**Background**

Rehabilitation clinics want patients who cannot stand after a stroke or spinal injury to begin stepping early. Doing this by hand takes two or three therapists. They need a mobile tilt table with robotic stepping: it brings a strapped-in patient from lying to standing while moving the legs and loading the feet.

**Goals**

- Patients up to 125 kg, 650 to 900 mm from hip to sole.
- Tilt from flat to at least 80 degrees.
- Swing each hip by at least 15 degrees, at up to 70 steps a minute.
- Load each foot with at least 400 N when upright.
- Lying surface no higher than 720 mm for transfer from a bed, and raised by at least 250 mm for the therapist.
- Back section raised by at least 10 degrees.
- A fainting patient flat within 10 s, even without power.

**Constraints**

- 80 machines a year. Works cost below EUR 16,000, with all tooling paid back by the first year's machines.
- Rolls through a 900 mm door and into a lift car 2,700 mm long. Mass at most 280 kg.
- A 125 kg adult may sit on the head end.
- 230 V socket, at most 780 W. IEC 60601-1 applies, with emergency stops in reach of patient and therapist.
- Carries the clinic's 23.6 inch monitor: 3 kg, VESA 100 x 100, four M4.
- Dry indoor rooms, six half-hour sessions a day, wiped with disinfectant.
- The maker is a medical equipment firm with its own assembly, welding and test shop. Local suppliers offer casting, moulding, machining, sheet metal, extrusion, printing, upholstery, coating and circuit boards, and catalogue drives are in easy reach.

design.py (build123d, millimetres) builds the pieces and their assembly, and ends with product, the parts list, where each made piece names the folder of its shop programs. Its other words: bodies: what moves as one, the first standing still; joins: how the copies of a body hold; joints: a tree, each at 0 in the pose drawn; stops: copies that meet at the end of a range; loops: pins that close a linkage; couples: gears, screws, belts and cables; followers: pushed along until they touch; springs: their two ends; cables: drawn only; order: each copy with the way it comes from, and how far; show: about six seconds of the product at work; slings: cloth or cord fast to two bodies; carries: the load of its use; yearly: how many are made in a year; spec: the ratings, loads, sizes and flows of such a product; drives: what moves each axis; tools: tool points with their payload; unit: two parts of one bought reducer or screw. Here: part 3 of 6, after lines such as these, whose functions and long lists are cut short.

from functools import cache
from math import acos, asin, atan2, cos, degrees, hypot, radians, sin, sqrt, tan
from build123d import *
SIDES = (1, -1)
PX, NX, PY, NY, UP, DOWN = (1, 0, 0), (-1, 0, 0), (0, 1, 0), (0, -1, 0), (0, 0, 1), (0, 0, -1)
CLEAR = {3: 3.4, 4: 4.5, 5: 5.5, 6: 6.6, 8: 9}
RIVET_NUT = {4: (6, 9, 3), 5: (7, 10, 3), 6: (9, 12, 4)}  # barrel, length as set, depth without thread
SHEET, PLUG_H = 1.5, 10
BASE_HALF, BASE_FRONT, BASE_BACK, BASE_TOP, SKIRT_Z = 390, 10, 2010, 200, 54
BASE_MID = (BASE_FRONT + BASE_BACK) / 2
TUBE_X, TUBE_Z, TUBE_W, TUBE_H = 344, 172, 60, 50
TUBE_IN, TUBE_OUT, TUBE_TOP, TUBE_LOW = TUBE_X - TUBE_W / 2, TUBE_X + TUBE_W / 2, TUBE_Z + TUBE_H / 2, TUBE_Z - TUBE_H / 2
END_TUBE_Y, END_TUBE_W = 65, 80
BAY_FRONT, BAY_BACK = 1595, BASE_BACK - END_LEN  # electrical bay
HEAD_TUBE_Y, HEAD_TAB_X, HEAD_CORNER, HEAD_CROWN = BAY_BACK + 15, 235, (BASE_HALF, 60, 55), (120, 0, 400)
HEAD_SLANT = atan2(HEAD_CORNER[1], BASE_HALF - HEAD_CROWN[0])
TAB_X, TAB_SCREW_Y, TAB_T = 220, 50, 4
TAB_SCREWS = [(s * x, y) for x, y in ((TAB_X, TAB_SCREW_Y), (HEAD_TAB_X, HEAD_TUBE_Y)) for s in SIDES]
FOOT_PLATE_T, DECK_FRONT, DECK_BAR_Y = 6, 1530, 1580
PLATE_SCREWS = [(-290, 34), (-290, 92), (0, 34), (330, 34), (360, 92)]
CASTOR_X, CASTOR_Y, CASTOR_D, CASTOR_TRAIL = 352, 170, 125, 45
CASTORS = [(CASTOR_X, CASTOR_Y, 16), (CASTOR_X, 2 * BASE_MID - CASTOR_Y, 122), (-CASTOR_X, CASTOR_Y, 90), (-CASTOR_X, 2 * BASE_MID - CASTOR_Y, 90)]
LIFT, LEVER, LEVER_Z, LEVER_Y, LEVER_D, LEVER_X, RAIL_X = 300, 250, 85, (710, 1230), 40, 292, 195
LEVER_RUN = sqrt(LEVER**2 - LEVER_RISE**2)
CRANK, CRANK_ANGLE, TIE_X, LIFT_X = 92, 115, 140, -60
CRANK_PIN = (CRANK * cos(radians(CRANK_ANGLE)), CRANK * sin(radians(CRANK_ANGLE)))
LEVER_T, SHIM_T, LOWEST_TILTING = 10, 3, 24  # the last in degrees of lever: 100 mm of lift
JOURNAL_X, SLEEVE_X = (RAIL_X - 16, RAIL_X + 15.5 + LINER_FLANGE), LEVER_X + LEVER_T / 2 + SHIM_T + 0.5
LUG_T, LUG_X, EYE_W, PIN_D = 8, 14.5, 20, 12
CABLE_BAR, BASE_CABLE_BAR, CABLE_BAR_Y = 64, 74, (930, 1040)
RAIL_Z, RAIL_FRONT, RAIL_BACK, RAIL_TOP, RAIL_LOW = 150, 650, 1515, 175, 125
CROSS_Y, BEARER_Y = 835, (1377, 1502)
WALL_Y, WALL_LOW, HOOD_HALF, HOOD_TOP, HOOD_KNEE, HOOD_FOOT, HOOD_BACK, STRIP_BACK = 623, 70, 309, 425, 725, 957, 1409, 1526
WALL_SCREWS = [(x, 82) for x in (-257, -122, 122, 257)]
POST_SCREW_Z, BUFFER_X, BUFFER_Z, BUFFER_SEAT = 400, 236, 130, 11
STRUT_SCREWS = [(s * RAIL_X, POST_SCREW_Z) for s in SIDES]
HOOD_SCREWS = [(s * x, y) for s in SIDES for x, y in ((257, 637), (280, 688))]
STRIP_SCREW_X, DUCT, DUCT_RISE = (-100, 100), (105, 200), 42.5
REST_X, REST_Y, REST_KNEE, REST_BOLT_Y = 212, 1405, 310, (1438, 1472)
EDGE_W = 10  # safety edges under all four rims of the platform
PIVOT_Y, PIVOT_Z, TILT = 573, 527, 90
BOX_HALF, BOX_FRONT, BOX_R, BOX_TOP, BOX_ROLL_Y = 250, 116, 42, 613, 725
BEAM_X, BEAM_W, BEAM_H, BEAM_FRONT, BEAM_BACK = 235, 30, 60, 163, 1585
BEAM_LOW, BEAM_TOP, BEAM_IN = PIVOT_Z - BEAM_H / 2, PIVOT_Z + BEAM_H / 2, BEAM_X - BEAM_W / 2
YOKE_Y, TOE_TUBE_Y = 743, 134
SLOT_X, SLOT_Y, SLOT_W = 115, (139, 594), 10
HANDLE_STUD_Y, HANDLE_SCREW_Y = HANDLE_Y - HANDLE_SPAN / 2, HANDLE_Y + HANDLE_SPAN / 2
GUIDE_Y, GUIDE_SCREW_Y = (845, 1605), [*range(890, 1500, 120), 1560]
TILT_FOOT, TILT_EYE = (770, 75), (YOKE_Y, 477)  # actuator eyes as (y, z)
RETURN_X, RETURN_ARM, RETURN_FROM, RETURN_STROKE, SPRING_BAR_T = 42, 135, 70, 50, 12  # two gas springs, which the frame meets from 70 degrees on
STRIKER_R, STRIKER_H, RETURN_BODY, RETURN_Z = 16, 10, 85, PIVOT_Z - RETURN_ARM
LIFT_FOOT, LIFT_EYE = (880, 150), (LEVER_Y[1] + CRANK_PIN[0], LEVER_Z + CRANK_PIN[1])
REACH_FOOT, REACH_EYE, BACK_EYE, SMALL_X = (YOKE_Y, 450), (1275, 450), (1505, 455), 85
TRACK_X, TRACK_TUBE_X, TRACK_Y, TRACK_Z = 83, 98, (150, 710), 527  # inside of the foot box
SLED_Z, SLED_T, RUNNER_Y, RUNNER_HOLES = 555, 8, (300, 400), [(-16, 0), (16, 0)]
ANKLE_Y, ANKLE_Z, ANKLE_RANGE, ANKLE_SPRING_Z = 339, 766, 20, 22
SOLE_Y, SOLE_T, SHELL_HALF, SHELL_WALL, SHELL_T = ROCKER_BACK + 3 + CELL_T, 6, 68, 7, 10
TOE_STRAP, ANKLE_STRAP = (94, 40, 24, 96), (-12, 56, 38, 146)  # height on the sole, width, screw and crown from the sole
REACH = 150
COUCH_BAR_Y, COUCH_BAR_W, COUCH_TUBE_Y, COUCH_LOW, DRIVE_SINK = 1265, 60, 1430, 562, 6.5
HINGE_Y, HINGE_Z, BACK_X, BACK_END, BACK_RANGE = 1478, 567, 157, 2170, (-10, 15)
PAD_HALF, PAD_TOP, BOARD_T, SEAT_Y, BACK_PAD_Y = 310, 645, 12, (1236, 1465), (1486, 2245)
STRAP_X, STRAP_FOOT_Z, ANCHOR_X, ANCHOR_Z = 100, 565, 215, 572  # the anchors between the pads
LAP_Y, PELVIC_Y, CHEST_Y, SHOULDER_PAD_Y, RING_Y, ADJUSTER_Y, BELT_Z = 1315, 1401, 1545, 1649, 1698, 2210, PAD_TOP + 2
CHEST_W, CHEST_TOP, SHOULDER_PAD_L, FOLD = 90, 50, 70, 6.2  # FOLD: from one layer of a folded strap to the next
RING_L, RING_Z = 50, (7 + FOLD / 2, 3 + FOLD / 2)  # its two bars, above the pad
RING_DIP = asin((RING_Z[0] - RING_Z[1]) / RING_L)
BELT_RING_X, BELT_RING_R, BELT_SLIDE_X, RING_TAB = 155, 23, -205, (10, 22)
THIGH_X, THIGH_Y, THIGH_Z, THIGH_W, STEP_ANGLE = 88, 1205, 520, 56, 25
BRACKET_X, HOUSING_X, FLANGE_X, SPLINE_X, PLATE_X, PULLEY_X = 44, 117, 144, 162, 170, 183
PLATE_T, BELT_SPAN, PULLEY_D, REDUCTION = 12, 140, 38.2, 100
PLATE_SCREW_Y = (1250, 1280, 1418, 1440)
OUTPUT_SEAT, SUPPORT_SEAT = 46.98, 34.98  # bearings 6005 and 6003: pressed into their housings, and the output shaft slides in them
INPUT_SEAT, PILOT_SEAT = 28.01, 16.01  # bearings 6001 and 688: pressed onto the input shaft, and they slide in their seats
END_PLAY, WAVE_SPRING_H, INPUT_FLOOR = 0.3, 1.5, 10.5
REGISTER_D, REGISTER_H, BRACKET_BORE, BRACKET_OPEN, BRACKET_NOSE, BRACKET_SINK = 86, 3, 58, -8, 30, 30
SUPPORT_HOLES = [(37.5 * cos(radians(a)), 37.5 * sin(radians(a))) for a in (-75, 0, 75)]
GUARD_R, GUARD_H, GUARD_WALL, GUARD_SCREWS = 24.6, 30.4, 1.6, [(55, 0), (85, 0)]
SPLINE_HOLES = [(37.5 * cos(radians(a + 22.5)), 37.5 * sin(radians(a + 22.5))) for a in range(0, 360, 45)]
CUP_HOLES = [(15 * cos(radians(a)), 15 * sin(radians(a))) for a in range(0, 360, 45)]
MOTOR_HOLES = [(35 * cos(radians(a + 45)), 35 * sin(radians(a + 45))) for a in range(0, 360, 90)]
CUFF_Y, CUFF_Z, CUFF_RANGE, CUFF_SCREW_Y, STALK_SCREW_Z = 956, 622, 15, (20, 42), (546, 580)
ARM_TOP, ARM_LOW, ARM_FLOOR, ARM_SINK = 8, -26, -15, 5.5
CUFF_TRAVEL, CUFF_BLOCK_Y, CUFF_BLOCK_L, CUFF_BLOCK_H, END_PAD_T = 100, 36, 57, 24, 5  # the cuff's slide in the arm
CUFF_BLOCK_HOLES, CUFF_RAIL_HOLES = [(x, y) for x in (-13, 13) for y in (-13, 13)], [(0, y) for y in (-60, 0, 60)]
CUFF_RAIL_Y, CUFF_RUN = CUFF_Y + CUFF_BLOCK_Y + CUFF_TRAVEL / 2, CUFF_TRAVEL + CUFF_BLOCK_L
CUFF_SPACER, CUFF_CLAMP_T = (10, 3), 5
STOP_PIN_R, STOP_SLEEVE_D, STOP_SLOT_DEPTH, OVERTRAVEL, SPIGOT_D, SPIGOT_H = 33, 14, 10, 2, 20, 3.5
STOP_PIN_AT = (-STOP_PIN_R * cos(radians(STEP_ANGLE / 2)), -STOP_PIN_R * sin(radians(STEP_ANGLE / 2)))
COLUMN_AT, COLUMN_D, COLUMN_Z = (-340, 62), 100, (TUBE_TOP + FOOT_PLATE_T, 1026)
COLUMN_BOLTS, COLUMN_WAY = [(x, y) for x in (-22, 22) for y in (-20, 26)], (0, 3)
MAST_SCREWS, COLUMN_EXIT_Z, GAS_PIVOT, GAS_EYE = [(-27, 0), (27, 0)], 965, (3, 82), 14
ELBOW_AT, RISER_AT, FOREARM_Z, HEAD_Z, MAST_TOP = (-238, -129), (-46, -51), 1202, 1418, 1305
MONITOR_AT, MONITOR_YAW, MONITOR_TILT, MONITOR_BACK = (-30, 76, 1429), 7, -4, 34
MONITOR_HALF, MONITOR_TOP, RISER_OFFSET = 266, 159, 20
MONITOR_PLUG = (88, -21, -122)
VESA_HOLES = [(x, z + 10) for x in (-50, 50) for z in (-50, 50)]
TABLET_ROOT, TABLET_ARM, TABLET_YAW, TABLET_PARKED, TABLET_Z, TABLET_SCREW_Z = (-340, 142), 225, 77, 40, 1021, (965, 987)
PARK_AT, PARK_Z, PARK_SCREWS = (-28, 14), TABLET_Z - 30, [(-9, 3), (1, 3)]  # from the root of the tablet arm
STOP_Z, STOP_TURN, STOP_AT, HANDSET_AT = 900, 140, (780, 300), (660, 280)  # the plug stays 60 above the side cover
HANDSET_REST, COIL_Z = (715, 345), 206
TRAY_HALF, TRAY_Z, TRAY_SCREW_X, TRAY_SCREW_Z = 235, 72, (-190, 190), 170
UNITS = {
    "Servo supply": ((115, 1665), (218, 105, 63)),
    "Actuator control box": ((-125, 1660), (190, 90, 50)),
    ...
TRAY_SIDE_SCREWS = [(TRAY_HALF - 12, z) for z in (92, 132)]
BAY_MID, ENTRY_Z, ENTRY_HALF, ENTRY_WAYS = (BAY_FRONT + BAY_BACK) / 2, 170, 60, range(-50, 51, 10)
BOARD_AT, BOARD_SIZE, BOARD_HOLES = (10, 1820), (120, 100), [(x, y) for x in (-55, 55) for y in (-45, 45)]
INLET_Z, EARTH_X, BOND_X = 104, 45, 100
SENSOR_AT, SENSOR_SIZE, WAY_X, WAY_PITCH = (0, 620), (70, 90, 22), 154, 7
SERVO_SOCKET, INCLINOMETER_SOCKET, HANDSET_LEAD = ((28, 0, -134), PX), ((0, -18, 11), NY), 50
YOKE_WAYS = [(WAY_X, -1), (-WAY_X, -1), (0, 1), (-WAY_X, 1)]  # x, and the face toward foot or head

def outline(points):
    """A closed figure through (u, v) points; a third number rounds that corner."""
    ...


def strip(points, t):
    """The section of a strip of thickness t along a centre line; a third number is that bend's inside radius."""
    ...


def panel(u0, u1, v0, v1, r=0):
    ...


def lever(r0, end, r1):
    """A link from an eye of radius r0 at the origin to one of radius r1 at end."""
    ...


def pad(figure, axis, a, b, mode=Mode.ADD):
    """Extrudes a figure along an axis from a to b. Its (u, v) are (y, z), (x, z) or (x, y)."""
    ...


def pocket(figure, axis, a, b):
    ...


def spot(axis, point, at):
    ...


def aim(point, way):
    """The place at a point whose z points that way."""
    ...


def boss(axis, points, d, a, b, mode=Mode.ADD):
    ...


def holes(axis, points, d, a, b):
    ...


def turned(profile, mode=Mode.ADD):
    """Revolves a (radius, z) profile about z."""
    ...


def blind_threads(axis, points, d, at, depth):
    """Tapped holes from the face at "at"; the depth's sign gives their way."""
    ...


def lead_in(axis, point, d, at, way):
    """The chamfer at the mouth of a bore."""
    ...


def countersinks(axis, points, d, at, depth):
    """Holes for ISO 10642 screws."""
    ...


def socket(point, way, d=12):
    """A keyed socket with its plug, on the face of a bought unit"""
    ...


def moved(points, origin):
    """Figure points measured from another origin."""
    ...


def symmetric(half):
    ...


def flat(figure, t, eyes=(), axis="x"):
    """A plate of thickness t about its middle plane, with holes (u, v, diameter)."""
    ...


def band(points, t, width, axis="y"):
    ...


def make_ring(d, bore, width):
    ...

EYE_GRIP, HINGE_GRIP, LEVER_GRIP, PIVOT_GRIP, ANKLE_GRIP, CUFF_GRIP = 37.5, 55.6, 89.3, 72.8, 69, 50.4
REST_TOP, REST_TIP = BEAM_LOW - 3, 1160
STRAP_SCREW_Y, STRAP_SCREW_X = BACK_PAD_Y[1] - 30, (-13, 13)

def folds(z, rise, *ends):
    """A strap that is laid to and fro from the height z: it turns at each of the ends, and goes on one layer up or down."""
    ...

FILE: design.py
def make_suspension_strap():
    """It is sewn round the shoulder's ring, and drawn through the adjuster until it carries the share of the patient's weight that the legs are to be spared."""
    bar = RING_Y + RING_L * cos(RING_DIP)
    return band(moved([(ADJUSTER_Y + 52, 5), (ADJUSTER_Y - 24, 5, 10), (ADJUSTER_Y - 40, 3, 10), *folds(3, 1, bar - 3), (bar + 6, 3 + FOLD, 6), (bar + 18, 5.5, 6), (bar + 60, 5.5)], (RING_Y, 0)), 2, 50, "x")


def make_anchor_strap():
    """Lap and pelvic belts are sewn to it. It runs down between the pads to the couch's frame"""
    back, foot = SEAT_Y[1] + 1 - LAP_Y, ANCHOR_Z - PAD_TOP
    with BuildPart() as part:
        pad(strip([(-25, 1), (back, 1, 13), (back, foot - 12)], 2), "x", -25, 25)
        holes("y", [(x, foot) for x in STRAP_SCREW_X], CLEAR[6], back - 1, back + 1)
    return part.part


ANCHOR_T = SEAT_Y[1] - COUCH_TUBE_Y - 25


def make_anchor_plate():
    return flat(panel(-25, 25, -10, 10, 2), ANCHOR_T, [(x, 0, 6) for x in STRAP_SCREW_X], "y")


def make_harness_buckle(length=46, height=10):
    """Its strap runs through it along y, and is held at any length."""
    with BuildPart() as part:
        pad(panel(-29, 29, -length / 2, length / 2, 5), "z", 0, height)
        pocket(panel(-25.5, 25.5, 2, 4.4), "y", -length / 2, length / 2)
        pocket(panel(-20, 20, 2 - length / 2, 8 - length / 2, 2), "z", 4, height)
    return part.part


def make_strap_adjuster():
    """A cam buckle that is riveted to the back strap's head end."""
    with BuildPart() as part:
        add(make_harness_buckle(40, 7))
        with Locations(*[Pos(x, 4, 7) for x in STRAP_SCREW_X]):
            Cone(4.5, 2.5, 2, align=(Align.CENTER, Align.CENTER, Align.MIN))
    return part.part


def make_strap_clamp():
    """It squeezes the end of a back strap or anchor strap"""
    return flat(panel(-25, 25, -12.5, 12.5, 4), 4, [(x, 0, CLEAR[6]) for x in STRAP_SCREW_X], "z")


def make_hip_strap():
    """It hangs the pelvic belt from the shoulder strap. Its slack passes the back's hinge, and lets the ring rise 200 mm to the shoulder"""
    top, half = 9 + 2 * FOLD, CHEST_W / 2
    return band(moved([(PELVIC_Y + 2, 7), (1458, 7, 5), (1476, 42, 6), (1494, top, 5), *folds(top, -1, CHEST_Y + half - 3, CHEST_Y - half + 4), (CHEST_Y + half, 9)], (PELVIC_Y, 0)), 2, 50, "x")


def make_strap_ring(width, length, r):
    with BuildPart() as part:
        with BuildSketch(Plane.YZ):
            Circle(2)
        sweep(path=panel(-width / 2, width / 2, 0, length, r).wire())
    return part.part


def make_belt_ring():
    with BuildPart() as part:
        Torus(BELT_RING_R, 2)
    return part.part


def make_ring_tab(width, length):
    """Sewn to its strap on both sides of the ring's bar."""
    return band([(-length / 2, 1), (-5.5, 1, 2), (0, 6.5, 2.1), (5.5, 1, 2), (length / 2, 1)], 2, width, "x")


def make_belt_buckle():
    with BuildPart() as part:
        pad(outline([(-36, 0), (36, 0), (36, 12, 4), (20, 20, 6), (-36, 20, 5)]), "y", -23, 23)
        pocket(panel(-28, -6, -15, 15, 2), "z", 18, 20)
        pocket(panel(-20, 20, 2.5, 14), "x", -36, 28)
    return part.part


def make_buckle_tongue():
    with BuildPart() as part:
        pad(panel(-24, 24, -28, 28, 5), "z", 0, 12)
        pocket(panel(-16, -10, -24, 24), "z", 0, 12)
        pocket(panel(-22, 22, 3, 9), "x", -24, 24)
    return part.part


# ---------------------------------------------------------------- thigh drives; turned pieces have z outward along the thigh axis

def make_motor_plate(side):
    """Origin on the thigh axis, in its inner face."""
    top, back = COUCH_LOW - THIGH_Z, PLATE_SCREW_Y[-1] + 11 - THIGH_Y
    with BuildPart() as part:
        pad(outline([(-46, -46, 46), (60, -46, 30), (100, -36, 30), (BELT_SPAN + 40, -36, 15), (back, 15, 10), (back, top), (26, top, 8), (17, 46, 8), (-46, 46, 46)]), "x", 0, side * PLATE_T)
        holes("x", [(0, 0)], 85.05, 0, side * 2)
        holes("x", [(0, 0)], INPUT_SEAT, 0, side * INPUT_FLOOR)
        lead_in("x", (0, 0), INPUT_SEAT, side * 2, side)
        holes("x", GUARD_SCREWS, 4, 0, side * PLATE_T)
        holes("x", [(0, 0)], 22, 0, side * PLATE_T)
        holes("x", SPLINE_HOLES, CLEAR[4], 0, side * PLATE_T)
        holes("x", [(BELT_SPAN, 0)], 52, 0, side * PLATE_T)  # the servo's 50 pilot, with room to tension the belt
        holes("x", moved(MOTOR_HOLES, (-BELT_SPAN, 0)), 6, 0, side * PLATE_T)
        blind_threads("z", [(side * PLATE_T / 2, y - THIGH_Y) for y in PLATE_SCREW_Y], 6, top, -18)
    return part.part


def bracket_plan():
    return outline([(-BRACKET_NOSE, -BRACKET_NOSE, BRACKET_NOSE - 5), (BRACKET_OPEN, -45), (50, -45), (50, 45), (BRACKET_OPEN, 45), (-BRACKET_NOSE, BRACKET_NOSE, BRACKET_NOSE - 5)])


def make_bracket():
    """A half shell that reaches round the arm's hub to a register on the gear housing, so that both bearings of the output shaft lie in one rigid unit."""
    end, seat, bore, register = HOUSING_X - BRACKET_X, SUPPORT_SEAT / 2, BRACKET_BORE / 2, REGISTER_D / 2 + 0.015
    mouth = end + REGISTER_H - 0.5
    with BuildPart() as part:
        turned([(seat + 0.5, 0), (44, 0), (45, 1), (45, mouth), (register + 0.5, mouth), (register, mouth - 0.5), (register, end), (bore, end), (bore, PLATE_T), (15.5, PLATE_T), (15.5, 10), (seat, 10), (seat, 0.5)])
        pad(bracket_plan(), "z", 0, mouth, Mode.INTERSECT)
        pocket(panel(-50, BRACKET_OPEN, -50, 50), "z", PLATE_T, mouth)
        holes("z", SUPPORT_HOLES, CLEAR[5], 0, end)
        holes("z", SUPPORT_HOLES, 10, 0, BRACKET_SINK)
    return part.part


def make_gear_housing():
    """Sealed bearings, and liquid gasket on both faces of the circular spline, keep the grease in. The arm's stop pin runs in the slot in its face."""
    end, swing = SPLINE_X - HOUSING_X, STEP_ANGLE / 2 + OVERTRAVEL - 0.5  # the slot's play takes half a degree
    register = REGISTER_D / 2
    with BuildPart() as part:
        turned([(20, 0), (register - 0.5, 0), (register, 0.5), (register, REGISTER_H), (45, REGISTER_H), (45, end + 3), (42.525, end + 3), (42.525, end), (33, end), (33, 14), (24, 14), (OUTPUT_SEAT / 2, 13.5), (OUTPUT_SEAT / 2, 2), (20, 2)])
        blind_threads("z", SPLINE_HOLES, 4, end, -12)
        blind_threads("z", SUPPORT_HOLES, 5, 0, 19)
        with BuildSketch():
            with BuildLine(mode=Mode.PRIVATE) as path:
                CenterArc((0, 0), STOP_PIN_R, 180 - swing, 2 * swing)
            SlotArc(path.edges()[0], STOP_SLEEVE_D + 0.6)
        extrude(amount=STOP_SLOT_DEPTH, mode=Mode.SUBTRACT)
    return part.part


KEY_LENGTH, KEY_FLOOR, KEYWAY_TO, FLAT_FLOOR, FLAT_FROM = 40, 7.5, 13.8, 5, 14
INPUT_KEY_Z, INPUT_KEY_FLOOR = -6, 3.5


def make_output_shaft():
    """z = 0 is its flange's face; the spigot on it centres the flexspline. Collar and circlip hold it between its two bearings, with end play."""
    z, spigot, pilot = lambda x: x - FLANGE_X, SPIGOT_D / 2 - 0.005, PILOT_SEAT / 2
    clip, seat, arm, collar = z(BRACKET_X - END_PLAY), z(BRACKET_X + PLATE_T), z(THIGH_X + THIGH_W / 2), z(HOUSING_X + 14)
    with BuildPart() as part:
        turned([(0, clip - 3.5), (8, clip - 3.5), (8.495, clip - 3), (8.495, clip - 1.1), (8.1, clip - 1.1), (8.1, clip), (8.495, clip), (8.495, seat), (10.5, seat), (10.99, seat + 0.5), (10.99, arm), (12, arm),
                (12.495, arm + 0.5), (12.495, collar), (15, collar), (15, collar + 1), (20, collar + 1), (20, -0.5), (19.5, 0), (spigot, 0), (spigot, SPIGOT_H - 0.3), (spigot - 0.3, SPIGOT_H),
                (pilot + 0.3, SPIGOT_H), (pilot, SPIGOT_H - 0.3), (pilot, -5), (6.5, -5), (6.5, -7), (0, -7)])
        pocket(panel(-3, 3, z(THIGH_X) - KEY_LENGTH / 2, z(THIGH_X) + KEY_LENGTH / 2, 3), "x", KEY_FLOOR, 12)  # DIN 6885 A, 6 x 6
        blind_threads("z", CUP_HOLES, 5, 0, -7.5)
    return part.part


def make_key(w, length):
    with BuildPart() as part:
        pad(panel(-w / 2, w / 2, -length / 2, length / 2, w / 2), "x", 0, w)
    return part.part


def make_input_shaft():
    """A wave spring behind its outer bearing takes up the scatter of the stack."""
    z = lambda x: x - PLATE_X
    with BuildPart() as part:
        turned([(0, z(FLANGE_X - 5)), (3.6, z(FLANGE_X - 5)), (4.005, z(FLANGE_X - 4.6)), (4.005, z(FLANGE_X)), (5.2, z(FLANGE_X)), (5.2, -16), (5.99, -15), (5.99, -13.2), (4.5, -13.2),
                (4.5, -12.05), (5.99, -12.05), (5.99, 0), (7.5, 0), (7.5, 1), (6.005, 1), (6.005, 9.5), (5.99, 10), (5.99, 38.5), (5.5, 39), (0, 39)])
        pocket(panel(-7, 7, FLAT_FROM, 40), "x", FLAT_FLOOR, 7)  # flat for the pulley's set screw
        pocket(panel(-2, 2, INPUT_KEY_Z - 5, INPUT_KEY_Z + 5, 2), "x", INPUT_KEY_FLOOR, 7)  # DIN 6885 A, 4 x 4
    return part.part


def make_flexspline():
    with BuildPart() as part:
        turned([(SPIGOT_D / 2, 0), (31, 0), (31, 27.5), (30, 27.5), (30, 1), (20, 1), (20, 4), (SPIGOT_D / 2, 4)])
        holes("z", CUP_HOLES, CLEAR[5], 0, 4)
    return part.part


def make_circular_spline():
    with BuildPart() as part:
        turned([(31.3, 0), (42.5, 0), (42.5, 10), (31.3, 10)])
        holes("z", SPLINE_HOLES, CLEAR[4], 0, 10)
    return part.part


def make_wave_generator():
    with BuildPart() as part:
        add(make_ring(59.6, 12, 12))
        pocket(panel(0, 7.8, -2, 2), "z", 0, 12)
    return part.part


def make_servo():
    """60 mm flange at z = 0 with a 50 pilot and four M5 on a 70 circle; brake and encoder behind."""
    with BuildPart() as part:
        pad(panel(-30, 30, -30, 30, 6), "z", -12, 0)
        pad(outline([(30 * u, 30 * v, 10) for u, v in ((-1, -1), (1, -1), (1, 1), (-1, 1))]), "z", -120, -12)
        boss("z", [(0, 0)], 56, -148, -120)
        boss("z", [(0, 0)], 50, 0, 3)
        socket(*SERVO_SOCKET)
        holes("z", [(0, 0)], 14.1, -60, 3)
        holes("z", MOTOR_HOLES, 5, -10, 0)
    return part.part


def make_servo_shaft():
    with BuildPart() as part:
        turned([(0, -59.9), (7, -59.9), (7, 29.5), (6.5, 30), (0, 30)])
        pocket(panel(-7, 7, 8, 31), "x", 6, 8)
    return part.part


def make_pulley(bore):
    root = PULLEY_D / 2 - 0.6
    with BuildPart() as part:
        turned([(bore / 2, 0), (15, 0), (15, 8), (22, 8), (22, 9), (root, 9), (root, 25), (22, 25), (22, 26), (bore / 2, 26)])
        holes("x", [(0, 4)], 4, 0, 15)
    return part.part


def make_belt():
    inner = PULLEY_D / 2 - 0.6
    with BuildPart() as part:
        pad(panel(-inner - 2, BELT_SPAN + inner + 2, -inner - 2, inner + 2, inner + 2), "x", -7.5, 7.5)
        pocket(panel(-inner, BELT_SPAN + inner, -inner, inner, inner), "x", -7.5, 7.5)
    return part.part


def make_belt_guard():
    """It stands on two pillars inside the belt's loop, clear of the screw heads on the motor plate."""
    r, inner = GUARD_R, GUARD_R - GUARD_WALL
    with BuildPart() as part:
        pad(panel(-r, BELT_SPAN + r, -r, r, r), "z", 5.5, GUARD_H)
        pocket(panel(-inner, BELT_SPAN + inner, -inner, inner, inner), "z", 0, GUARD_H - GUARD_WALL)
        boss("z", GUARD_SCREWS, 12, 0, GUARD_H)
        holes("z", GUARD_SCREWS, CLEAR[4], 0, GUARD_H)
    return part.part


def make_thigh_arm():
    """Its axis lies below the patient's hip, so the cuff runs on a rail in its channel and keeps its place on the thigh."""
    tip, middle, half = CUFF_Y - 16 - THIGH_Y, CUFF_RAIL_Y - THIGH_Y, CUFF_RUN / 2 + END_PAD_T
    rail = moved(CUFF_RAIL_HOLES, (0, -middle))
    with BuildPart() as part:
        pad(outline([(tip, ARM_LOW, 4), (26, ARM_LOW, 26), (26, 26, 26), (-11, 26, 26), (-36, ARM_TOP, 12), (tip, ARM_TOP)]), "x", -THIGH_W / 2, THIGH_W / 2)
        pocket(panel(-22, 22, middle - half, middle + half, 8), "z", ARM_FLOOR, ARM_TOP)
        holes("x", [(0, 0)], 22, -THIGH_W, THIGH_W)
        for s in SIDES:
            lead_in("x", (0, 0), 22, s * THIGH_W / 2, -s)
        pocket(panel(0, KEYWAY_TO, -3, 3), "x", -THIGH_W, THIGH_W)
        holes("y", [(0, 0)], 6, 0, 30)
        holes("x", [STOP_PIN_AT], 9.98, -THIGH_W, THIGH_W)
        holes("z", rail, CLEAR[5], ARM_LOW, ARM_FLOOR)
        holes("z", rail, 10, ARM_LOW, ARM_LOW + ARM_SINK)
    return part.part


def make_cuff_rail():
    """It is tapped from below"""
    half = CUFF_RUN / 2 - 0.5
    with BuildPart() as part:
        pad(outline(symmetric([(7.5, 0), (7.5, 5), (6, 6.5), (6, 8), (7.5, 9.5), (7.5, 12.5)])), "y", -half, half)
        holes("z", CUFF_RAIL_HOLES, 5, 0, 8)
    return part.part


def make_cuff_block():
    half = [(17, CUFF_BLOCK_H), (17, 4.5), (7.55, 4.5), (7.55, 5), (6.05, 6.5), (6.05, 8), (7.55, 9.5), (7.55, 12.55)]
    with BuildPart() as part:
        pad(outline(symmetric(half)), "y", -CUFF_BLOCK_L / 2, CUFF_BLOCK_L / 2)
        holes("z", CUFF_BLOCK_HOLES, 4, CUFF_BLOCK_H - 7, CUFF_BLOCK_H)
    return part.part


def make_end_pad():
    """It ends the cuff's travel"""
    return flat(panel(-14, 14, -10, 10, 2), END_PAD_T, axis="y")


STALK_Z, STALK_HALF, STALK_RECESS, STALK_FOOT = THIGH_Z + ARM_FLOOR + CUFF_BLOCK_H, 17, 3, 8


def make_stalk():
    """Its foot stands on the guide block, right under the cuff."""
    top, heel = CUFF_Z - 32 - STALK_Z, CUFF_BLOCK_Y + 20
    with BuildPart() as part:
        pad(outline([(-14, 0), (heel, 0), (heel, STALK_FOOT), (14, STALK_FOOT, 5), (14, top), (-14, top)]), "x", -STALK_HALF, STALK_HALF)
        pocket(panel(-12, 12, 11, 49, 4), "y", -14, STALK_RECESS - 14)
        holes("z", moved(CUFF_BLOCK_HOLES, (0, -CUFF_BLOCK_Y)), CLEAR[4], 0, STALK_FOOT)
        holes("x", [(0, z + 4 - STALK_Z) for z in STALK_SCREW_Z], 5, -STALK_HALF, STALK_HALF)
    return part.part


def make_stalk_cheek():
    """Its two top corners stop the cuff."""
    corner = (14 - 16 * sin(radians(CUFF_RANGE))) / cos(radians(CUFF_RANGE))
    low = STALK_Z - CUFF_Z
    return flat(outline([(-16, low), (16, low), (16, corner), (0, 14, 12), (-16, corner)]), 8, [(0, 0, 8.03)] + [(0, z + 4 - CUFF_Z, CLEAR[5]) for z in STALK_SCREW_Z])


def make_knuckle():
    with BuildPart() as part:
        pad(outline([(-14, -14, 14), (12, -14, 12), (52, 2, 3), (52, 14), (-14, 14, 10)]), "x", -STALK_HALF + 0.35, STALK_HALF - 0.35)
        holes("x", [(0, 0)], 8.03, -20, 20)
        holes("z", [(0, y) for y in CUFF_SCREW_Y], 5, -20, 20)
    return part.part


CUFF_MID = sum(CUFF_SCREW_Y) / 2


def make_cuff_shell():
    with BuildPart() as part:
        pad(strip([(-74, 14), (-38, 1, 40), (34, 1, 20), (52, 5, 6), (84, -10)], 2), "y", -18, CUFF_MID + 36)
        holes("z", [(0, y) for y in CUFF_SCREW_Y], CLEAR[5], 0, 2)
        extrude(Pos(71, CUFF_MID - 6, -3.9) * Rot(0, degrees(atan2(15, 32)), 0) * panel(-4, 4, -30, 30, 3.9), amount=3, both=True, mode=Mode.SUBTRACT)
    return part.part


def make_cuff_strap():
    with BuildPart() as part:
        pad(strip([(82, 44), (82, 70, 26), (30, 97, 55), (-36, 92, 45), (-76, 58, 26), (-74, 22, 16), (-34, 2, 40), (34, 2, 40), (77.5, 24, 22), (77.5, 67, 22), (29, 92.2, 51),
                   (-34.2, 87.5, 40.5), (-71.3, 56, 21.5), (-69.6, 24.9, 11.5), (-40, 10.2)], 4), "y", CUFF_MID - 35, CUFF_MID + 35)
        holes("z", [(0, y) for y in CUFF_SCREW_Y], CUFF_SPACER[0] + 0.5, 0, 4)
    return part.part


def make_cuff_clamp():
    """It squeezes the strap onto the shell; its screws pull up on two spacers, metal to metal"""
    with BuildPart() as part:
        pad(panel(-20, 20, CUFF_MID - 32, CUFF_MID + 32, 6), "z", 0, CUFF_CLAMP_T)
        countersinks("z", [(0, y) for y in CUFF_SCREW_Y], 5, CUFF_CLAMP_T, -CUFF_CLAMP_T)
    return part.part


def make_cuff_pad():
    """It keeps the thigh off the clamp"""
    return flat(panel(-23, 23, CUFF_MID - 34, CUFF_MID + 34, 5), 5, axis="z")


def make_cuff_buckle():
    return flat(panel(-22, 22, -13, 13, 4), 7)


# ---------------------------------------------------------------- column and displays

def make_column():
    height = COLUMN_Z[1] - COLUMN_Z[0]
    with BuildPart() as part:
        turned([(COLUMN_D / 2 - 2.5, 0), (COLUMN_D / 2, 0), (COLUMN_D / 2, height), (COLUMN_D / 2 - 2.5, height)])
        holes("y", [(0, z - COLUMN_Z[0]) for z in TABLET_SCREW_Z], RIVET_NUT[5][0], 0, COLUMN_D)
        with Locations(Pos(0, 0, STOP_Z - COLUMN_Z[0]) * Rot(0, 0, STOP_TURN) * Rot(0, 90, 0)):
            Cylinder(22.5 / 2, COLUMN_D, align=(Align.CENTER, Align.CENTER, Align.MIN), mode=Mode.SUBTRACT)
        holes("x", [(0, COLUMN_EXIT_Z - COLUMN_Z[0])], 30, -COLUMN_D, 0)  # cable way
    return part.part


def make_column_foot():
    return flat(Sketch([Face(Wire.make_circle(COLUMN_D / 2 - 2.6))]), 12, [(*p, 8) for p in COLUMN_BOLTS] + [(*COLUMN_WAY, 32)], "z")


def make_column_cap():
    r = COLUMN_D / 2
    with BuildPart() as part:
        turned([(0, -4), (r - 3.1, -4), (r - 2.6, -3.5), (r - 2.6, 0), (r, 0), (r, 7), (r - 2, 9), (0, 9)])
        holes("z", MAST_SCREWS, 6, -4, 9)
    return part.part


MAST_Z = COLUMN_Z[1] + 9


def heading(a, b):
    return degrees(atan2(b[1] - a[1], b[0] - a[0]))


UPPER_ARM, FOREARM = hypot(*moved([ELBOW_AT], COLUMN_AT)[0]), hypot(*moved([RISER_AT], ELBOW_AT)[0])
MAST_YAW = heading(COLUMN_AT, ELBOW_AT)

def make_mast():
    """The monitor arm's upright and its gas-sprung upper arm, which reaches along +x."""
    top, low = MAST_TOP - MAST_Z, FOREARM_Z - MAST_Z
    screws = [(x * cos(radians(MAST_YAW)), -x * sin(radians(MAST_YAW))) for x, _ in MAST_SCREWS]
    with BuildPart() as part:
        turned([(0, 0), (35, 0), (35, 5), (18, 5), (18, 50), (21, 62), (0, 62)])
        pad(outline([(-22, 62), (22, 62), (22, top + 20, 20), (-22, top + 20, 20)]), "y", -21, 21)
        pocket(panel(-12, 12, 66, top - 25, 11), "x", -8, 23)
        pad(outline([(-16, top + 26, 14), (UPPER_ARM - 25, low + 30, 10), (UPPER_ARM - 25, low - 22), (UPPER_ARM - 60, low - 18, 20), (-16, top - 28, 14)]), "y", -19, 19)
        for z in (low - 22, low + 13.2):
            pad(panel(UPPER_ARM - 40, UPPER_ARM + 19, -19, 19, 18.9), "z", z, z + 8.8)
        boss("z", [(UPPER_ARM, 0)], 10, low - 14, low + 14)
        holes("z", screws, CLEAR[6], 0, 5)
        pocket(panel(20, 55, -5, 5, 4.9), "z", top - 12, top + 30)  # window of the gas spring's setting screw
        pad(panel(-12, 12, 21, 40, 6), "z", 92, 106)  # cable clip
        holes("z", [(0, 31)], 14, 92, 106)
        holes("y", [GAS_PIVOT], 8, -21, 21)
        pocket(panel(-0.4, 0.4, 5, 62), "x", 17.5, 23)  # parting line
        for s in SIDES:
            pocket(panel(-4, 4, 188, 206, 3.9), "y", s * 20, s * 21)  # plugs over the fixings of the spring's linkage
            pocket(outline([(UPPER_ARM - 105, low + 14, 8), (UPPER_ARM - 112, low + 56, 14), (UPPER_ARM - 42, low + 24, 6), (UPPER_ARM - 42, low - 8, 6)]), "y", s * 17.5, s * 19)  # side recess
            pocket(strip([(24, top + 4), (UPPER_ARM - 36, low + 30)], 0.8), "y", s * 18.5, s * 19)  # seam of the upper arm's cover
        holes("z", [(UPPER_ARM - 70, 0)], 6, low + 46, top + 30)  # the cover's screw
    return part.part


def make_gas_spring():
    with BuildPart() as part:
        turned([(0, 0), (11, 0, 9), (11, MAST_TOP - MAST_Z - 125), (0, MAST_TOP - MAST_Z - 125)])
        boss("y", [(0, GAS_EYE)], 7.9, -22, 22)
    return part.part


def make_forearm():
    with BuildPart() as part:
        pad(panel(-19, FOREARM + 19, -19, 19, 18.9), "z", -22, 22)
        for z0, z1 in ((-22, -13), (13, 22)):
            pocket(panel(-20, 27, -20, 20), "z", z0, z1)
        pocket(panel(FOREARM - 34, FOREARM + 30, -10, 10, 9), "y", -20, 20)
        pad(panel(FOREARM / 2 - 35, FOREARM / 2 + 35, -16, 16, 4), "z", -34, -22)  # cable clip
        pocket(panel(-9, 9, -31, -22), "x", 0, FOREARM)
        holes("z", [(0, 0)], 10.1, -22, 22)
        boss("z", [(FOREARM, 0)], 10, -10, 10)
    return part.part


def make_riser():
    """It stands on the forearm's end; its own fork, at the top, opens toward +x."""
    top, x = HEAD_Z - FOREARM_Z, RISER_OFFSET
    with BuildPart() as part:
        pad(panel(x - 19, x + 19, -19, 19, 10), "z", -9.8, top + 22)
        pocket(panel(-1, 20, -20, 20), "z", -10, 22.2)
        pad(panel(-16, 30, -15, 15, 14), "z", -9.8, 9.8)
        pocket(panel(x - 12, x + 30, top - 10, top + 10, 8), "y", -20, 20)
        pocket(panel(x - 8, x + 8, 38, top - 42, 7.9), "y", -20, 20)
        holes("z", [(0, 0)], 10.1, -10, 10)
        boss("z", [(x + 3, 0)], 8, top - 10, top + 10)
    return part.part


MONITOR = Pos(MONITOR_AT) * Rot(0, 0, MONITOR_YAW) * Rot(MONITOR_TILT, 0, 0)
RISER_YAW = 30
HEAD_AT = (RISER_AT[0] + (RISER_OFFSET + 3) * cos(radians(RISER_YAW)), RISER_AT[1] + (RISER_OFFSET + 3) * sin(radians(RISER_YAW)))


def make_monitor_head():
    """VESA 100 plate, tilt clamp and neck, about the monitor's own origin."""
    back = -MONITOR_BACK
    pivot = MONITOR.inverse() * Pos(*HEAD_AT, HEAD_Z)
    with BuildPart() as part:
        pad(panel(-59, 59, -49, 69, 10), "y", back - 3, back)
        boss("y", [(0, 8)], 84, back - 14, back - 3)
        pad(outline([(back - 14, -30), (back - 40, -24, 10), (back - 40, 34, 14), (back - 14, 44)]), "x", -14, 14)
        pad(panel(-10, 10, 44, 92, 9.9), "y", back - 16, back - 8)  # release tab
        holes("y", [(0, 80)], 12, back - 16, back - 15)
        for x, z in VESA_HOLES:  # slots for VESA 100 and 75
            pocket(Pos(x, z) * Rot(0, 0, degrees(atan2(10 - z, -x))) * panel(-CLEAR[4] / 2, 20, -CLEAR[4] / 2, CLEAR[4] / 2, CLEAR[4] / 2), "y", back - 3, back)
        neck = Pos(pivot.position) * Rot(-MONITOR_TILT, 0, 0)
        reach = (neck.inverse() * Pos(0, back - 28, 0)).position
        extrude(neck * lever(9, (reach.X, reach.Y), 12), amount=9.8, both=True)
        with Locations(neck):
            Cylinder(4.05, 30, mode=Mode.SUBTRACT)
    return part.part


def make_monitor():
    w, h = MONITOR_HALF, MONITOR_TOP
    with BuildPart() as part:
        loft([Plane.XZ.offset(depth) * panel(inset - w, w - inset, -h, h - inset * 0.8, r) for depth, inset, r in ((0, 0, 4), (20, 18, 20), (MONITOR_BACK, 64, 40))])
        pad(panel(-w, w, -h, h, 4), "y", 0, 12)
        pocket(panel(-w - 1, 215, -h - 1, -88), "y", -MONITOR_BACK - 1, -14)  # socket recess
        pad(outline([(-45, -88), (-35, -h), (35, -h), (45, -88)]), "y", -MONITOR_BACK + 2, -14)  # seat of the desk stand
        pocket(panel(-25, 25, -h - 5, -109, 3), "y", -MONITOR_BACK, -22)
        for x0, x1 in ((-130, -114), (60, 75), (98, 108), (128, 138), (144, 188)):  # sockets
            pad(panel(x0, x1, -24, -17, 2), "z", -91, -88)
        pocket(panel(204, 211, -116, -113), "y", -15, -10)  # lock slot
        with Locations(Pos(0, -MONITOR_BACK, 96.5) * Rot(90, 0, 0)), GridLocations(6, 0, 50, 1):  # vent
            Box(4, 5, 8, mode=Mode.SUBTRACT)
        pocket(panel(6 - w, w - 6, 18 - h, h - 6), "y", 11, 12)
        holes("y", VESA_HOLES, 4, -MONITOR_BACK, -MONITOR_BACK + 10)
        pad(panel(MONITOR_PLUG[0] - 9, MONITOR_PLUG[0] + 9, -28, -14, 2), "z", MONITOR_PLUG[2], -88)
    return part.part


def make_tablet_bracket():
    """It reaches along +y from the column's axis."""
    reach = TABLET_ROOT[1] - COLUMN_AT[1]
    with BuildPart() as part:
        pad(panel(-16, 16, 40, 56), "z", TABLET_SCREW_Z[0] - 12 - TABLET_Z, -2)
        pad(outline([(-16, 50), (16, 50), (16, reach + 16, 16), (-16, reach + 16, 16)]), "z", -10, 8)
        holes("z", [(0, 0)], COLUMN_D, -80, 20)
        holes("z", [(0, reach)], 10.1, -10, 8)
        holes("y", [(0, z - TABLET_Z) for z in TABLET_SCREW_Z], CLEAR[5], 40, 56)
    return part.part


def make_park_tab():
    """It lies on the tablet bracket, under its screws, and carries the park switch. Its origin is on the arm's root"""
    face, low, (x, y) = COLUMN_AT[1] + 56 - TABLET_ROOT[1], TABLET_SCREW_Z[0] - 9 - PARK_Z, PARK_AT
    with BuildPart() as part:
        pad(strip([(9, face + 1), (x - 9, face + 1, 2), (x - 9, y + 14)], 2), "z", -6, 8)
        pad(outline([(-9, -6), (-9, low, 3), (9, low, 3), (9, -6)]), "y", face, face + 2)
        holes("y", [(0, z - PARK_Z) for z in TABLET_SCREW_Z], CLEAR[5], face, face + 2)
        holes("x", moved(PARK_SCREWS, (-y, 0)), CLEAR[3], x - 10, x - 8)
    return part.part


def make_park_switch():
    """It feels the tablet arm above it, from 40 to 90 degrees of swing"""
    with BuildPart() as part:
        pad(panel(-8, 8, -14, 14, 2), "z", 0, 8)
        holes("x", PARK_SCREWS, 3, -8, -2)
        holes("z", [(0, 8)], 9, 7.8, 8)
    return part.part


TRAY_TILT = Rot(0, 0, 39 - TABLET_YAW) * Rot(-7, 0, 0) * Rot(0, -9, 0)
TRAY_ON_ARM = Pos(TABLET_ARM, 0, 46) * TRAY_TILT
TABLET_SCREWS, TABLET_SOCKET = [(-60, 0), (40, 0)], (-3, 32)


def make_tablet_arm():
    with BuildPart() as part:
        pad(outline([(-15, -15, 15), (TABLET_ARM + 15, -15, 4), (TABLET_ARM + 15, 15, 4), (-15, 15, 15)]), "z", -19, 19)
        pocket(panel(-30, 42, -10.2, 8.2, 6), "y", -16, 16)
        boss("z", [(0, 0)], 10, -11, 9)
        pocket(panel(-16, 16, -20, 20) - panel(-14.4, 14.4, -18.4, 18.4), "x", TABLET_ARM + 9, TABLET_ARM + 10)  # seam of the end cap
        boss("z", [(TABLET_ARM, 0)], 18, 19, 42)
        extrude(TRAY_ON_ARM * panel(-75, 55, -20, 20, 8), amount=-6)
        with Locations(*[TRAY_ON_ARM * Pos(*p) for p in TABLET_SCREWS]):
            Cylinder(CLEAR[4] / 2, 12, mode=Mode.SUBTRACT)
    return part.part


def make_tablet_tray():
    with BuildPart() as part:
        pad(strip([(-84, 12), (-84, SHEET / 2, SHEET), (84, SHEET / 2, SHEET), (84, 12)], SHEET), "x", -150, 125)
        pocket(panel(4, 48, 6, 20, 2), "y", -86, -82)
        holes("z", TABLET_SCREWS, CLEAR[4], 0, SHEET)
        holes("z", [TABLET_SOCKET], 16, 0, SHEET)  # for the plug
    return part.part


def make_tablet():
    with BuildPart() as part:
        pad(panel(-135, 110, -80, 80, 10), "z", 0, 13)
        pocket(panel(-123, 98, -68, 68), "z", 12.5, 13)
        holes("z", TABLET_SCREWS, 4, 0, 7)
        boss("y", [(18, 7.5)], 5, -81.5, -80)  # power button
        socket((*TABLET_SOCKET, 0), DOWN)
    return part.part


# ---------------------------------------------------------------- where the copies stand; the right side's come first

def row(axis, points, at, way):
    return [aim(spot(axis, p, at), spot(axis, (0, 0), way)) for p in points]


def pair(x, y, z):
    return [Pos(s * x, y, z) for s in SIDES]


def flipped(x, y, z):
    """A pair whose left copy is turned over about y."""
    return [Pos(s * x, y, z) * Rot(0, 90 - 90 * s, 0) for s in SIDES]


def across(x, y, z, way, toward=PY):
    """A place whose z runs along x, and whose own x points toward."""
    return Location(Plane((x, y, z), x_dir=toward, z_dir=(way, 0, 0)))


def outward(x, points, way=1, toward=PY):
    """Places at (y, z) points on both sides, facing away from the middle."""
    return [across(s * x, y, z, s * way, toward) for s in SIDES for y, z in points]


def on(places, *local):
    return [place * here for place in places for here in local]


def stroke(x, foot, eye, motor_side):
    """The places of an actuator's case and rod."""
    way = (0, eye[0] - foot[0], eye[1] - foot[1])
    return [Location(Plane((x, *p), x_dir=(motor_side, 0, 0), z_dir=way)) for p in (foot, eye)]


def swung(point, centre, angle):
    (y, z), c, s = moved([point], centre)[0], cos(radians(angle)), sin(radians(angle))
    return (centre[0] + y * c - z * s, centre[1] + y * s + z * c)


def span(a, b):
    return hypot(a[0] - b[0], a[1] - b[1])


def tray_side_fixings(inset, way):
    """Places in the tray's two ends, so far in from their outer faces."""
    return [aim((s * x, y + inward * inset, z), (0, inward * way, 0)) for s in SIDES for y, inward in ((BAY_FRONT, 1), (BAY_BACK, -1)) for x, z in TRAY_SIDE_SCREWS]


def on_binding(side, x, y, strap):
    """A place that faces outward, x from a binding's middle and y from its sole, at the height of a strap."""
    return across(side * (SLOT_X + x), SOLE_FACE + y, ANKLE_Z + strap[0], side, (0, 0, -side))


PIVOT, HINGE, THIGH, ANKLE = (PIVOT_Y, PIVOT_Z), (HINGE_Y, HINGE_Z), (THIGH_Y, THIGH_Z), (ANKLE_Y, ANKLE_Z)
SERVO = (THIGH_Y + BELT_SPAN, THIGH_Z)
LEVER_PINS = [(y + LEVER_RUN, TUBE_Z) for y in LEVER_Y]
CRANK_PINS = [(y + CRANK_PIN[0], LEVER_Z + CRANK_PIN[1]) for y in LEVER_Y]
SHORTEST = {"Lift": span(LIFT_FOOT, LIFT_EYE), "Tilt": span(TILT_FOOT, TILT_EYE), "Leg length": span(REACH_FOOT, REACH_EYE) - REACH, "Back": span(REACH_EYE, swung(BACK_EYE, HINGE, BACK_RANGE[0]))}
STROKES = {"Lift": stroke(LIFT_X, LIFT_FOOT, LIFT_EYE, -1), "Tilt": stroke(0, TILT_FOOT, TILT_EYE, 1), "Leg length": stroke(-SMALL_X, REACH_FOOT, REACH_EYE, -1), "Back": stroke(SMALL_X, REACH_EYE, BACK_EYE, 1)}
EYES = [(TIE_X, CRANK_PINS[0], -1, DOWN), (TIE_X, CRANK_PINS[1], -1, DOWN), (LIFT_X, LIFT_EYE, 1, DOWN), (LIFT_X, LIFT_FOOT, 1, DOWN), (0, TILT_FOOT, -1, UP),
        (0, TILT_EYE, 1, UP), (-SMALL_X, REACH_FOOT, -1, UP), (-SMALL_X, REACH_EYE, -1, UP), (SMALL_X, REACH_EYE, 1, UP), (SMALL_X, BACK_EYE, 1, UP)]
HEAD_END = Pos(0, 2 * BASE_MID, 0) * Rot(0, 0, 180)
LEAN = Rot(-45, 0, 0)
RETURN_SPRINGS = row("y", [(s * RETURN_X, RETURN_Z) for s in SIDES], WALL_Y + 2, -1)
CASTOR_PLACES = [Pos(x, y, 0) * Rot(0, 0, yaw) for x, y, yaw in CASTORS]
AXLE = Pos(CASTOR_TRAIL, 0, CASTOR_D / 2)
PEDALS = pair(SLOT_X, *ANKLE)
SOLES = on(PEDALS, Pos(0, SOLE_Y, 0))
CUFFS = [Pos(s * THIGH_X - 0.3, CUFF_Y, CUFF_Z) for s in SIDES]
CUFF_FRONTS = [cuff * Pos(0, CUFF_MID, 0) * Rot(0, 0, 90 - 90 * s) for cuff, s in zip(CUFFS, SIDES)]  # x points outward, where the straps open
CUFF_CLAMPS = on(CUFFS, Pos(0, 0, 16 + CUFF_SPACER[1]))
CUFF_RAILS, CUFF_BLOCKS = (pair(THIGH_X, y, THIGH_Z + ARM_FLOOR) for y in (CUFF_RAIL_Y, CUFF_Y + CUFF_BLOCK_Y))
SLED_MID, SLED_TOP = SLED_Z + SLED_T / 2, SLED_Z + SLED_T
MAST = Pos(*COLUMN_AT, MAST_Z) * Rot(0, 0, MAST_YAW)
TABLET_SWING = Pos(*TABLET_ROOT, TABLET_Z) * Rot(0, 0, TABLET_YAW)
TABLET_TRAY = TABLET_SWING * TRAY_ON_ARM
PARK_SWITCH = Pos(*TABLET_ROOT, PARK_Z) * Pos(PARK_AT)
STOP_WAY = (cos(radians(STOP_TURN)), sin(radians(STOP_TURN)), 0)
SOLE_FACE = ANKLE_Y + SOLE_Y
STRAP_FIXINGS = [(SOLE_FACE + screw, ANKLE_Z + z) for z, _, screw, _ in (TOE_STRAP, ANKLE_STRAP)]
TRAY_SIDES = [Pos(s * TRAY_HALF, BAY_MID, 0) * Rot(0, 0, 90 - 90 * s) for s in SIDES]
BOARD_POINTS = moved(BOARD_HOLES, (-BOARD_AT[0], -BOARD_AT[1]))
LAP_TOP = BELT_Z + 26
LEG_LOOPS = [Pos(s * STRAP_X, PELVIC_Y - 26, BELT_Z + 4) * Rot(0, 0, 90 - 90 * s) for s in SIDES]

AT = {
    "Foot end tube": [Pos(0, END_TUBE_Y, TUBE_Z)],
    "Head end tube": [Pos(0, HEAD_TUBE_Y, TUBE_Z)],
    "Right side tube": [Pos(TUBE_X, BASE_MID, TUBE_Z)],
    "Left side tube": [Pos(-TUBE_X, BASE_MID, TUBE_Z)],
    "Middle tube": [Pos(0, DECK_BAR_Y, TUBE_TOP - 12 - 35 / 2)],
    "Deck bar": [Pos(0, DECK_BAR_Y, TUBE_TOP - 6)],
    "Castor socket": [Pos(x, y, TUBE_LOW) for x, y, _ in CASTORS],
    "Pin sleeve": outward(TUBE_OUT, LEVER_PINS, -1),
    "Castor stem": [Pos(x, y, TUBE_LOW) for x, y, _ in CASTORS],
    "Castor body": CASTOR_PLACES,
    "Castor wheels": on(CASTOR_PLACES, AXLE * Rot(90, 0, 0)),
    "Castor tyre": on(CASTOR_PLACES, AXLE * Rot(90, 0, 0), AXLE * Rot(-90, 0, 0)),
    "Side cover": [Pos(BASE_HALF, BASE_MID, 0), HEAD_END * Pos(BASE_HALF, BASE_MID, 0)],
    "Foot end cover": [Pos(0, BASE_FRONT, 0)],
    "Head end cover": [Pos(0, BASE_BACK, 0)],
    "Cover tab": on(pair(TAB_X, TAB_SCREW_Y, TUBE_LOW), Rot(0, 0, 180)),
    "Head cover tab": [Pos(s * HEAD_TAB_X, HEAD_TUBE_Y, TUBE_LOW) * Rot(0, 0, -s * degrees(HEAD_SLANT)) for s in SIDES],
    "Backing plate": [Pos(*COLUMN_AT, TUBE_TOP - 7)],
    "Tab nut": row("z", TAB_SCREWS, TUBE_LOW, -1),
    "Plate nut": row("z", PLATE_SCREWS, TUBE_TOP, 1),
    "Tray nut": [p for y, way in ((BAY_FRONT, 1), (BAY_BACK, -1)) for p in row("y", [(x, TRAY_SCREW_Z) for x in TRAY_SCREW_X], y, way)],
    "Bond nut": row("y", [(BOND_X, TUBE_Z)], HEAD_TUBE_Y + 15, 1),
    "Foot plate": [Pos(0, BASE_FRONT, TUBE_TOP)],
    "Head deck": [Pos(0, BASE_BACK, TUBE_TOP)],
    "Electrical tray": [Pos(0, BAY_FRONT, TRAY_Z)],
    "Tray side": TRAY_SIDES,
    "Tray side nut": tray_side_fixings(2 * SHEET, 1),
    "Cable entry": TRAY_SIDES,
    **{name: [Pos(*at, TRAY_Z)] for name, (at, _) in UNITS.items()},
    "Board standoff": [Pos(*p, TRAY_Z - SHEET) for p in BOARD_POINTS],
    "Controller board": [Pos(*BOARD_AT, TRAY_Z - SHEET + 8)],
    "Grommet": row("y", [(0, INLET_Z)], BAY_BACK - SHEET, 1),
    "Column grommet": [Pos(*COLUMN_AT, TUBE_TOP - 3) * Pos(COLUMN_WAY)],
    "Track grommet": [across(TRACK_TUBE_X + s * 25, SENSOR_AT[1], BEAM_LOW + 15, s) for s in SIDES],
    "Yoke grommet": [aim((x, YOKE_Y + 21 * face, PIVOT_Z), (0, face, 0)) for x, face in YOKE_WAYS],
    "Exit grommet": [across(COLUMN_AT[0] - COLUMN_D / 2 + 5.7, COLUMN_AT[1], COLUMN_EXIT_Z, -1)],
    "Earth stud": row("y", [(EARTH_X, INLET_Z)], BAY_BACK - SHEET, 1) + row("y", [(-EARTH_X, INLET_Z)], BASE_BACK, -1),
    "Earth nut": row("y", [(EARTH_X, INLET_Z)], BAY_BACK, 1) + row("y", [(-EARTH_X, INLET_Z)], BASE_BACK - SHEET, -1),
    "Mains inlet": [Pos(0, BASE_BACK, INLET_Z)],
    "Column stop button": [aim(Vector(*COLUMN_AT, STOP_Z) + Vector(STOP_WAY) * COLUMN_D / 2, STOP_WAY)],
    "Housing stop button": [across(-HOOD_HALF, *STOP_AT, -1)],
    "Handset plug": [across(-HOOD_HALF, *HANDSET_AT, -1)],
    "Handset": [across(-HOOD_HALF, *HANDSET_REST, -1)],

    "Lever tube": [Pos(0, y, LEVER_Z) for y in LEVER_Y],
    "Lever arm": [p for y in LEVER_Y for p in pair(LEVER_X, y, LEVER_Z)],
    "Lever bush": [across(s * (LEVER_X - LEVER_T / 2), *p, -s) for p in LEVER_PINS for s in SIDES],
    "Collar": [p for y in LEVER_Y for p in pair(JOURNAL_X[1] + 3, y, LEVER_Z)],
    "Crank": [Pos(TIE_X + s * LUG_X, y, LEVER_Z) for y in LEVER_Y for s in SIDES],
    "Lift crank": [Pos(LIFT_X + s * LUG_X, LEVER_Y[1], LEVER_Z) for s in SIDES],
    "Tie rod": [Pos(TIE_X, *CRANK_PINS[0])],
    "Base cable bar": pair(TUBE_IN - BASE_CABLE_BAR / 2, 1545, TUBE_LOW + 6),
    "Lever cable bar": on(pair(LEVER_X - LEVER_T / 2 - CABLE_BAR / 2, 1421, 137), Rot(34, 0, 0)),
    "Rail cable bar": [p for y in CABLE_BAR_Y for p in pair(RAIL_X + 20 + CABLE_BAR / 2, y, 134)],
    "Tie rod bush": [across(TIE_X - EYE_W / 2, *p, 1) for p in CRANK_PINS],
    "Saddle": [Pos(s * RAIL_X, y, LEVER_Z) * Rot(turn, 0, 0) for turn in (0, 180) for s in SIDES for y in LEVER_Y],
    "Saddle liner": [across(s * (RAIL_X + 15), y, LEVER_Z, s, half) for half in (UP, DOWN) for s in SIDES for y in LEVER_Y],
    "Saddle pad": [Pos(s * RAIL_X, y, RAIL_LOW - 6) for s in SIDES for y in LEVER_Y],
    "Lever pin": outward(TUBE_OUT, LEVER_PINS),
    "Lever shim": outward(SLEEVE_X - SHIM_T, LEVER_PINS),
    "Lever circlip": outward(TUBE_OUT - LEVER_GRIP - 1.25, LEVER_PINS),
    "Eye pin": [across(x + way * (LUG_X + LUG_T / 2), *p, way, toward) for x, p, way, toward in EYES],
    "Eye clip": [across(x + way * (LUG_X + LUG_T / 2 - EYE_GRIP - 1.12), *p, way, toward) for x, p, way, toward in EYES],
    **{f"{name} actuator": [case] for name, (case, _) in STROKES.items()},
    **{f"{name} actuator rod": [rod] for name, (_, rod) in STROKES.items()},

    "Platform rail": pair(RAIL_X, RAIL_FRONT, RAIL_Z),
    "Front tube": [Pos(0, RAIL_FRONT - 12.5, RAIL_Z - 40)],
    "Cross tube": [Pos(0, CROSS_Y, RAIL_LOW - 30)],
    "Bearer": [Pos(0, y, RAIL_TOP + 12.5) for y in BEARER_Y],
    "Strut": pair(RAIL_X, RAIL_FRONT - 12.5, RAIL_Z),
    "Leg": on(pair(RAIL_X, *PIVOT), LEAN),
    "Leg boss": outward(RAIL_X - 20, [PIVOT]),
    "Pivot bush": [across(s * RAIL_X + w * 20, *PIVOT, w) for s in SIDES for w in SIDES],
    "Cable duct": on(pair(RAIL_X, *PIVOT), LEAN * Pos(0, 0, DUCT_RISE)),
    "Tilt foot lug": pair(LUG_X, *TILT_FOOT),
    "Lift lug": on([Pos(LIFT_X, *LIFT_FOOT)], *pair(LUG_X, 0, 0)),
    "Bulkhead": [Pos(0, WALL_Y, 0)],
    "Buffer": row("y", [(s * BUFFER_X, BUFFER_Z) for s in SIDES], WALL_Y, -1),
    "Bulkhead nut": row("y", WALL_SCREWS + STRUT_SCREWS, WALL_Y + 2, -1),
    "Buffer nut": row("y", [(s * BUFFER_X, BUFFER_Z) for s in SIDES], WALL_Y + 2, -1),
    "Spring bar": [Pos(0, WALL_Y + 2 + SPRING_BAR_T / 2, RETURN_Z)],
    "Return spring": RETURN_SPRINGS,
    "Return spring rod": RETURN_SPRINGS,
    "Return spring nut": on(RETURN_SPRINGS, Pos(0, 0, -SPRING_BAR_T - 10)),
    "Hood nut": row("z", HOOD_SCREWS, HOOD_TOP - SHEET - 2, -1),
    "Strip nut": row("z", [(x, BEARER_Y[1]) for x in STRIP_SCREW_X], BASE_TOP, 1),
    "Hood": [Pos(0, WALL_Y, 0)],
    "Right cheek": [Pos(HOOD_HALF, WALL_Y, 0)],
    "Left cheek": [Pos(-HOOD_HALF, WALL_Y, 0)],
    "Deck strip": [Pos(0, BEARER_Y[1], BASE_TOP + 1)],
    "Right safety edge": [Pos(HOOD_HALF, WALL_Y, BASE_TOP)],
    "Left safety edge": [Pos(-HOOD_HALF, WALL_Y, BASE_TOP)],
    "Front safety edge": [Pos(0, WALL_Y, WALL_LOW)],
    "Rear safety edge": [Pos(0, STRIP_BACK - EDGE_W, BASE_TOP)],
    "Curved rest": pair(REST_X, REST_Y, RAIL_TOP + 10),
    "Rest foot": flipped(REST_X, REST_Y, RAIL_TOP + 5),
    "Rest pad": pair(REST_X + 12, REST_TIP + 28, REST_TOP + 1.5),

    "Right beam": [Pos(BEAM_X, *PIVOT)],
    "Left beam": [Pos(-BEAM_X, *PIVOT)],
    "Beam nut": outward(BOX_HALF, [(y, PIVOT_Z) for y in (HANDLE_STUD_Y, *GUIDE_SCREW_Y)]),
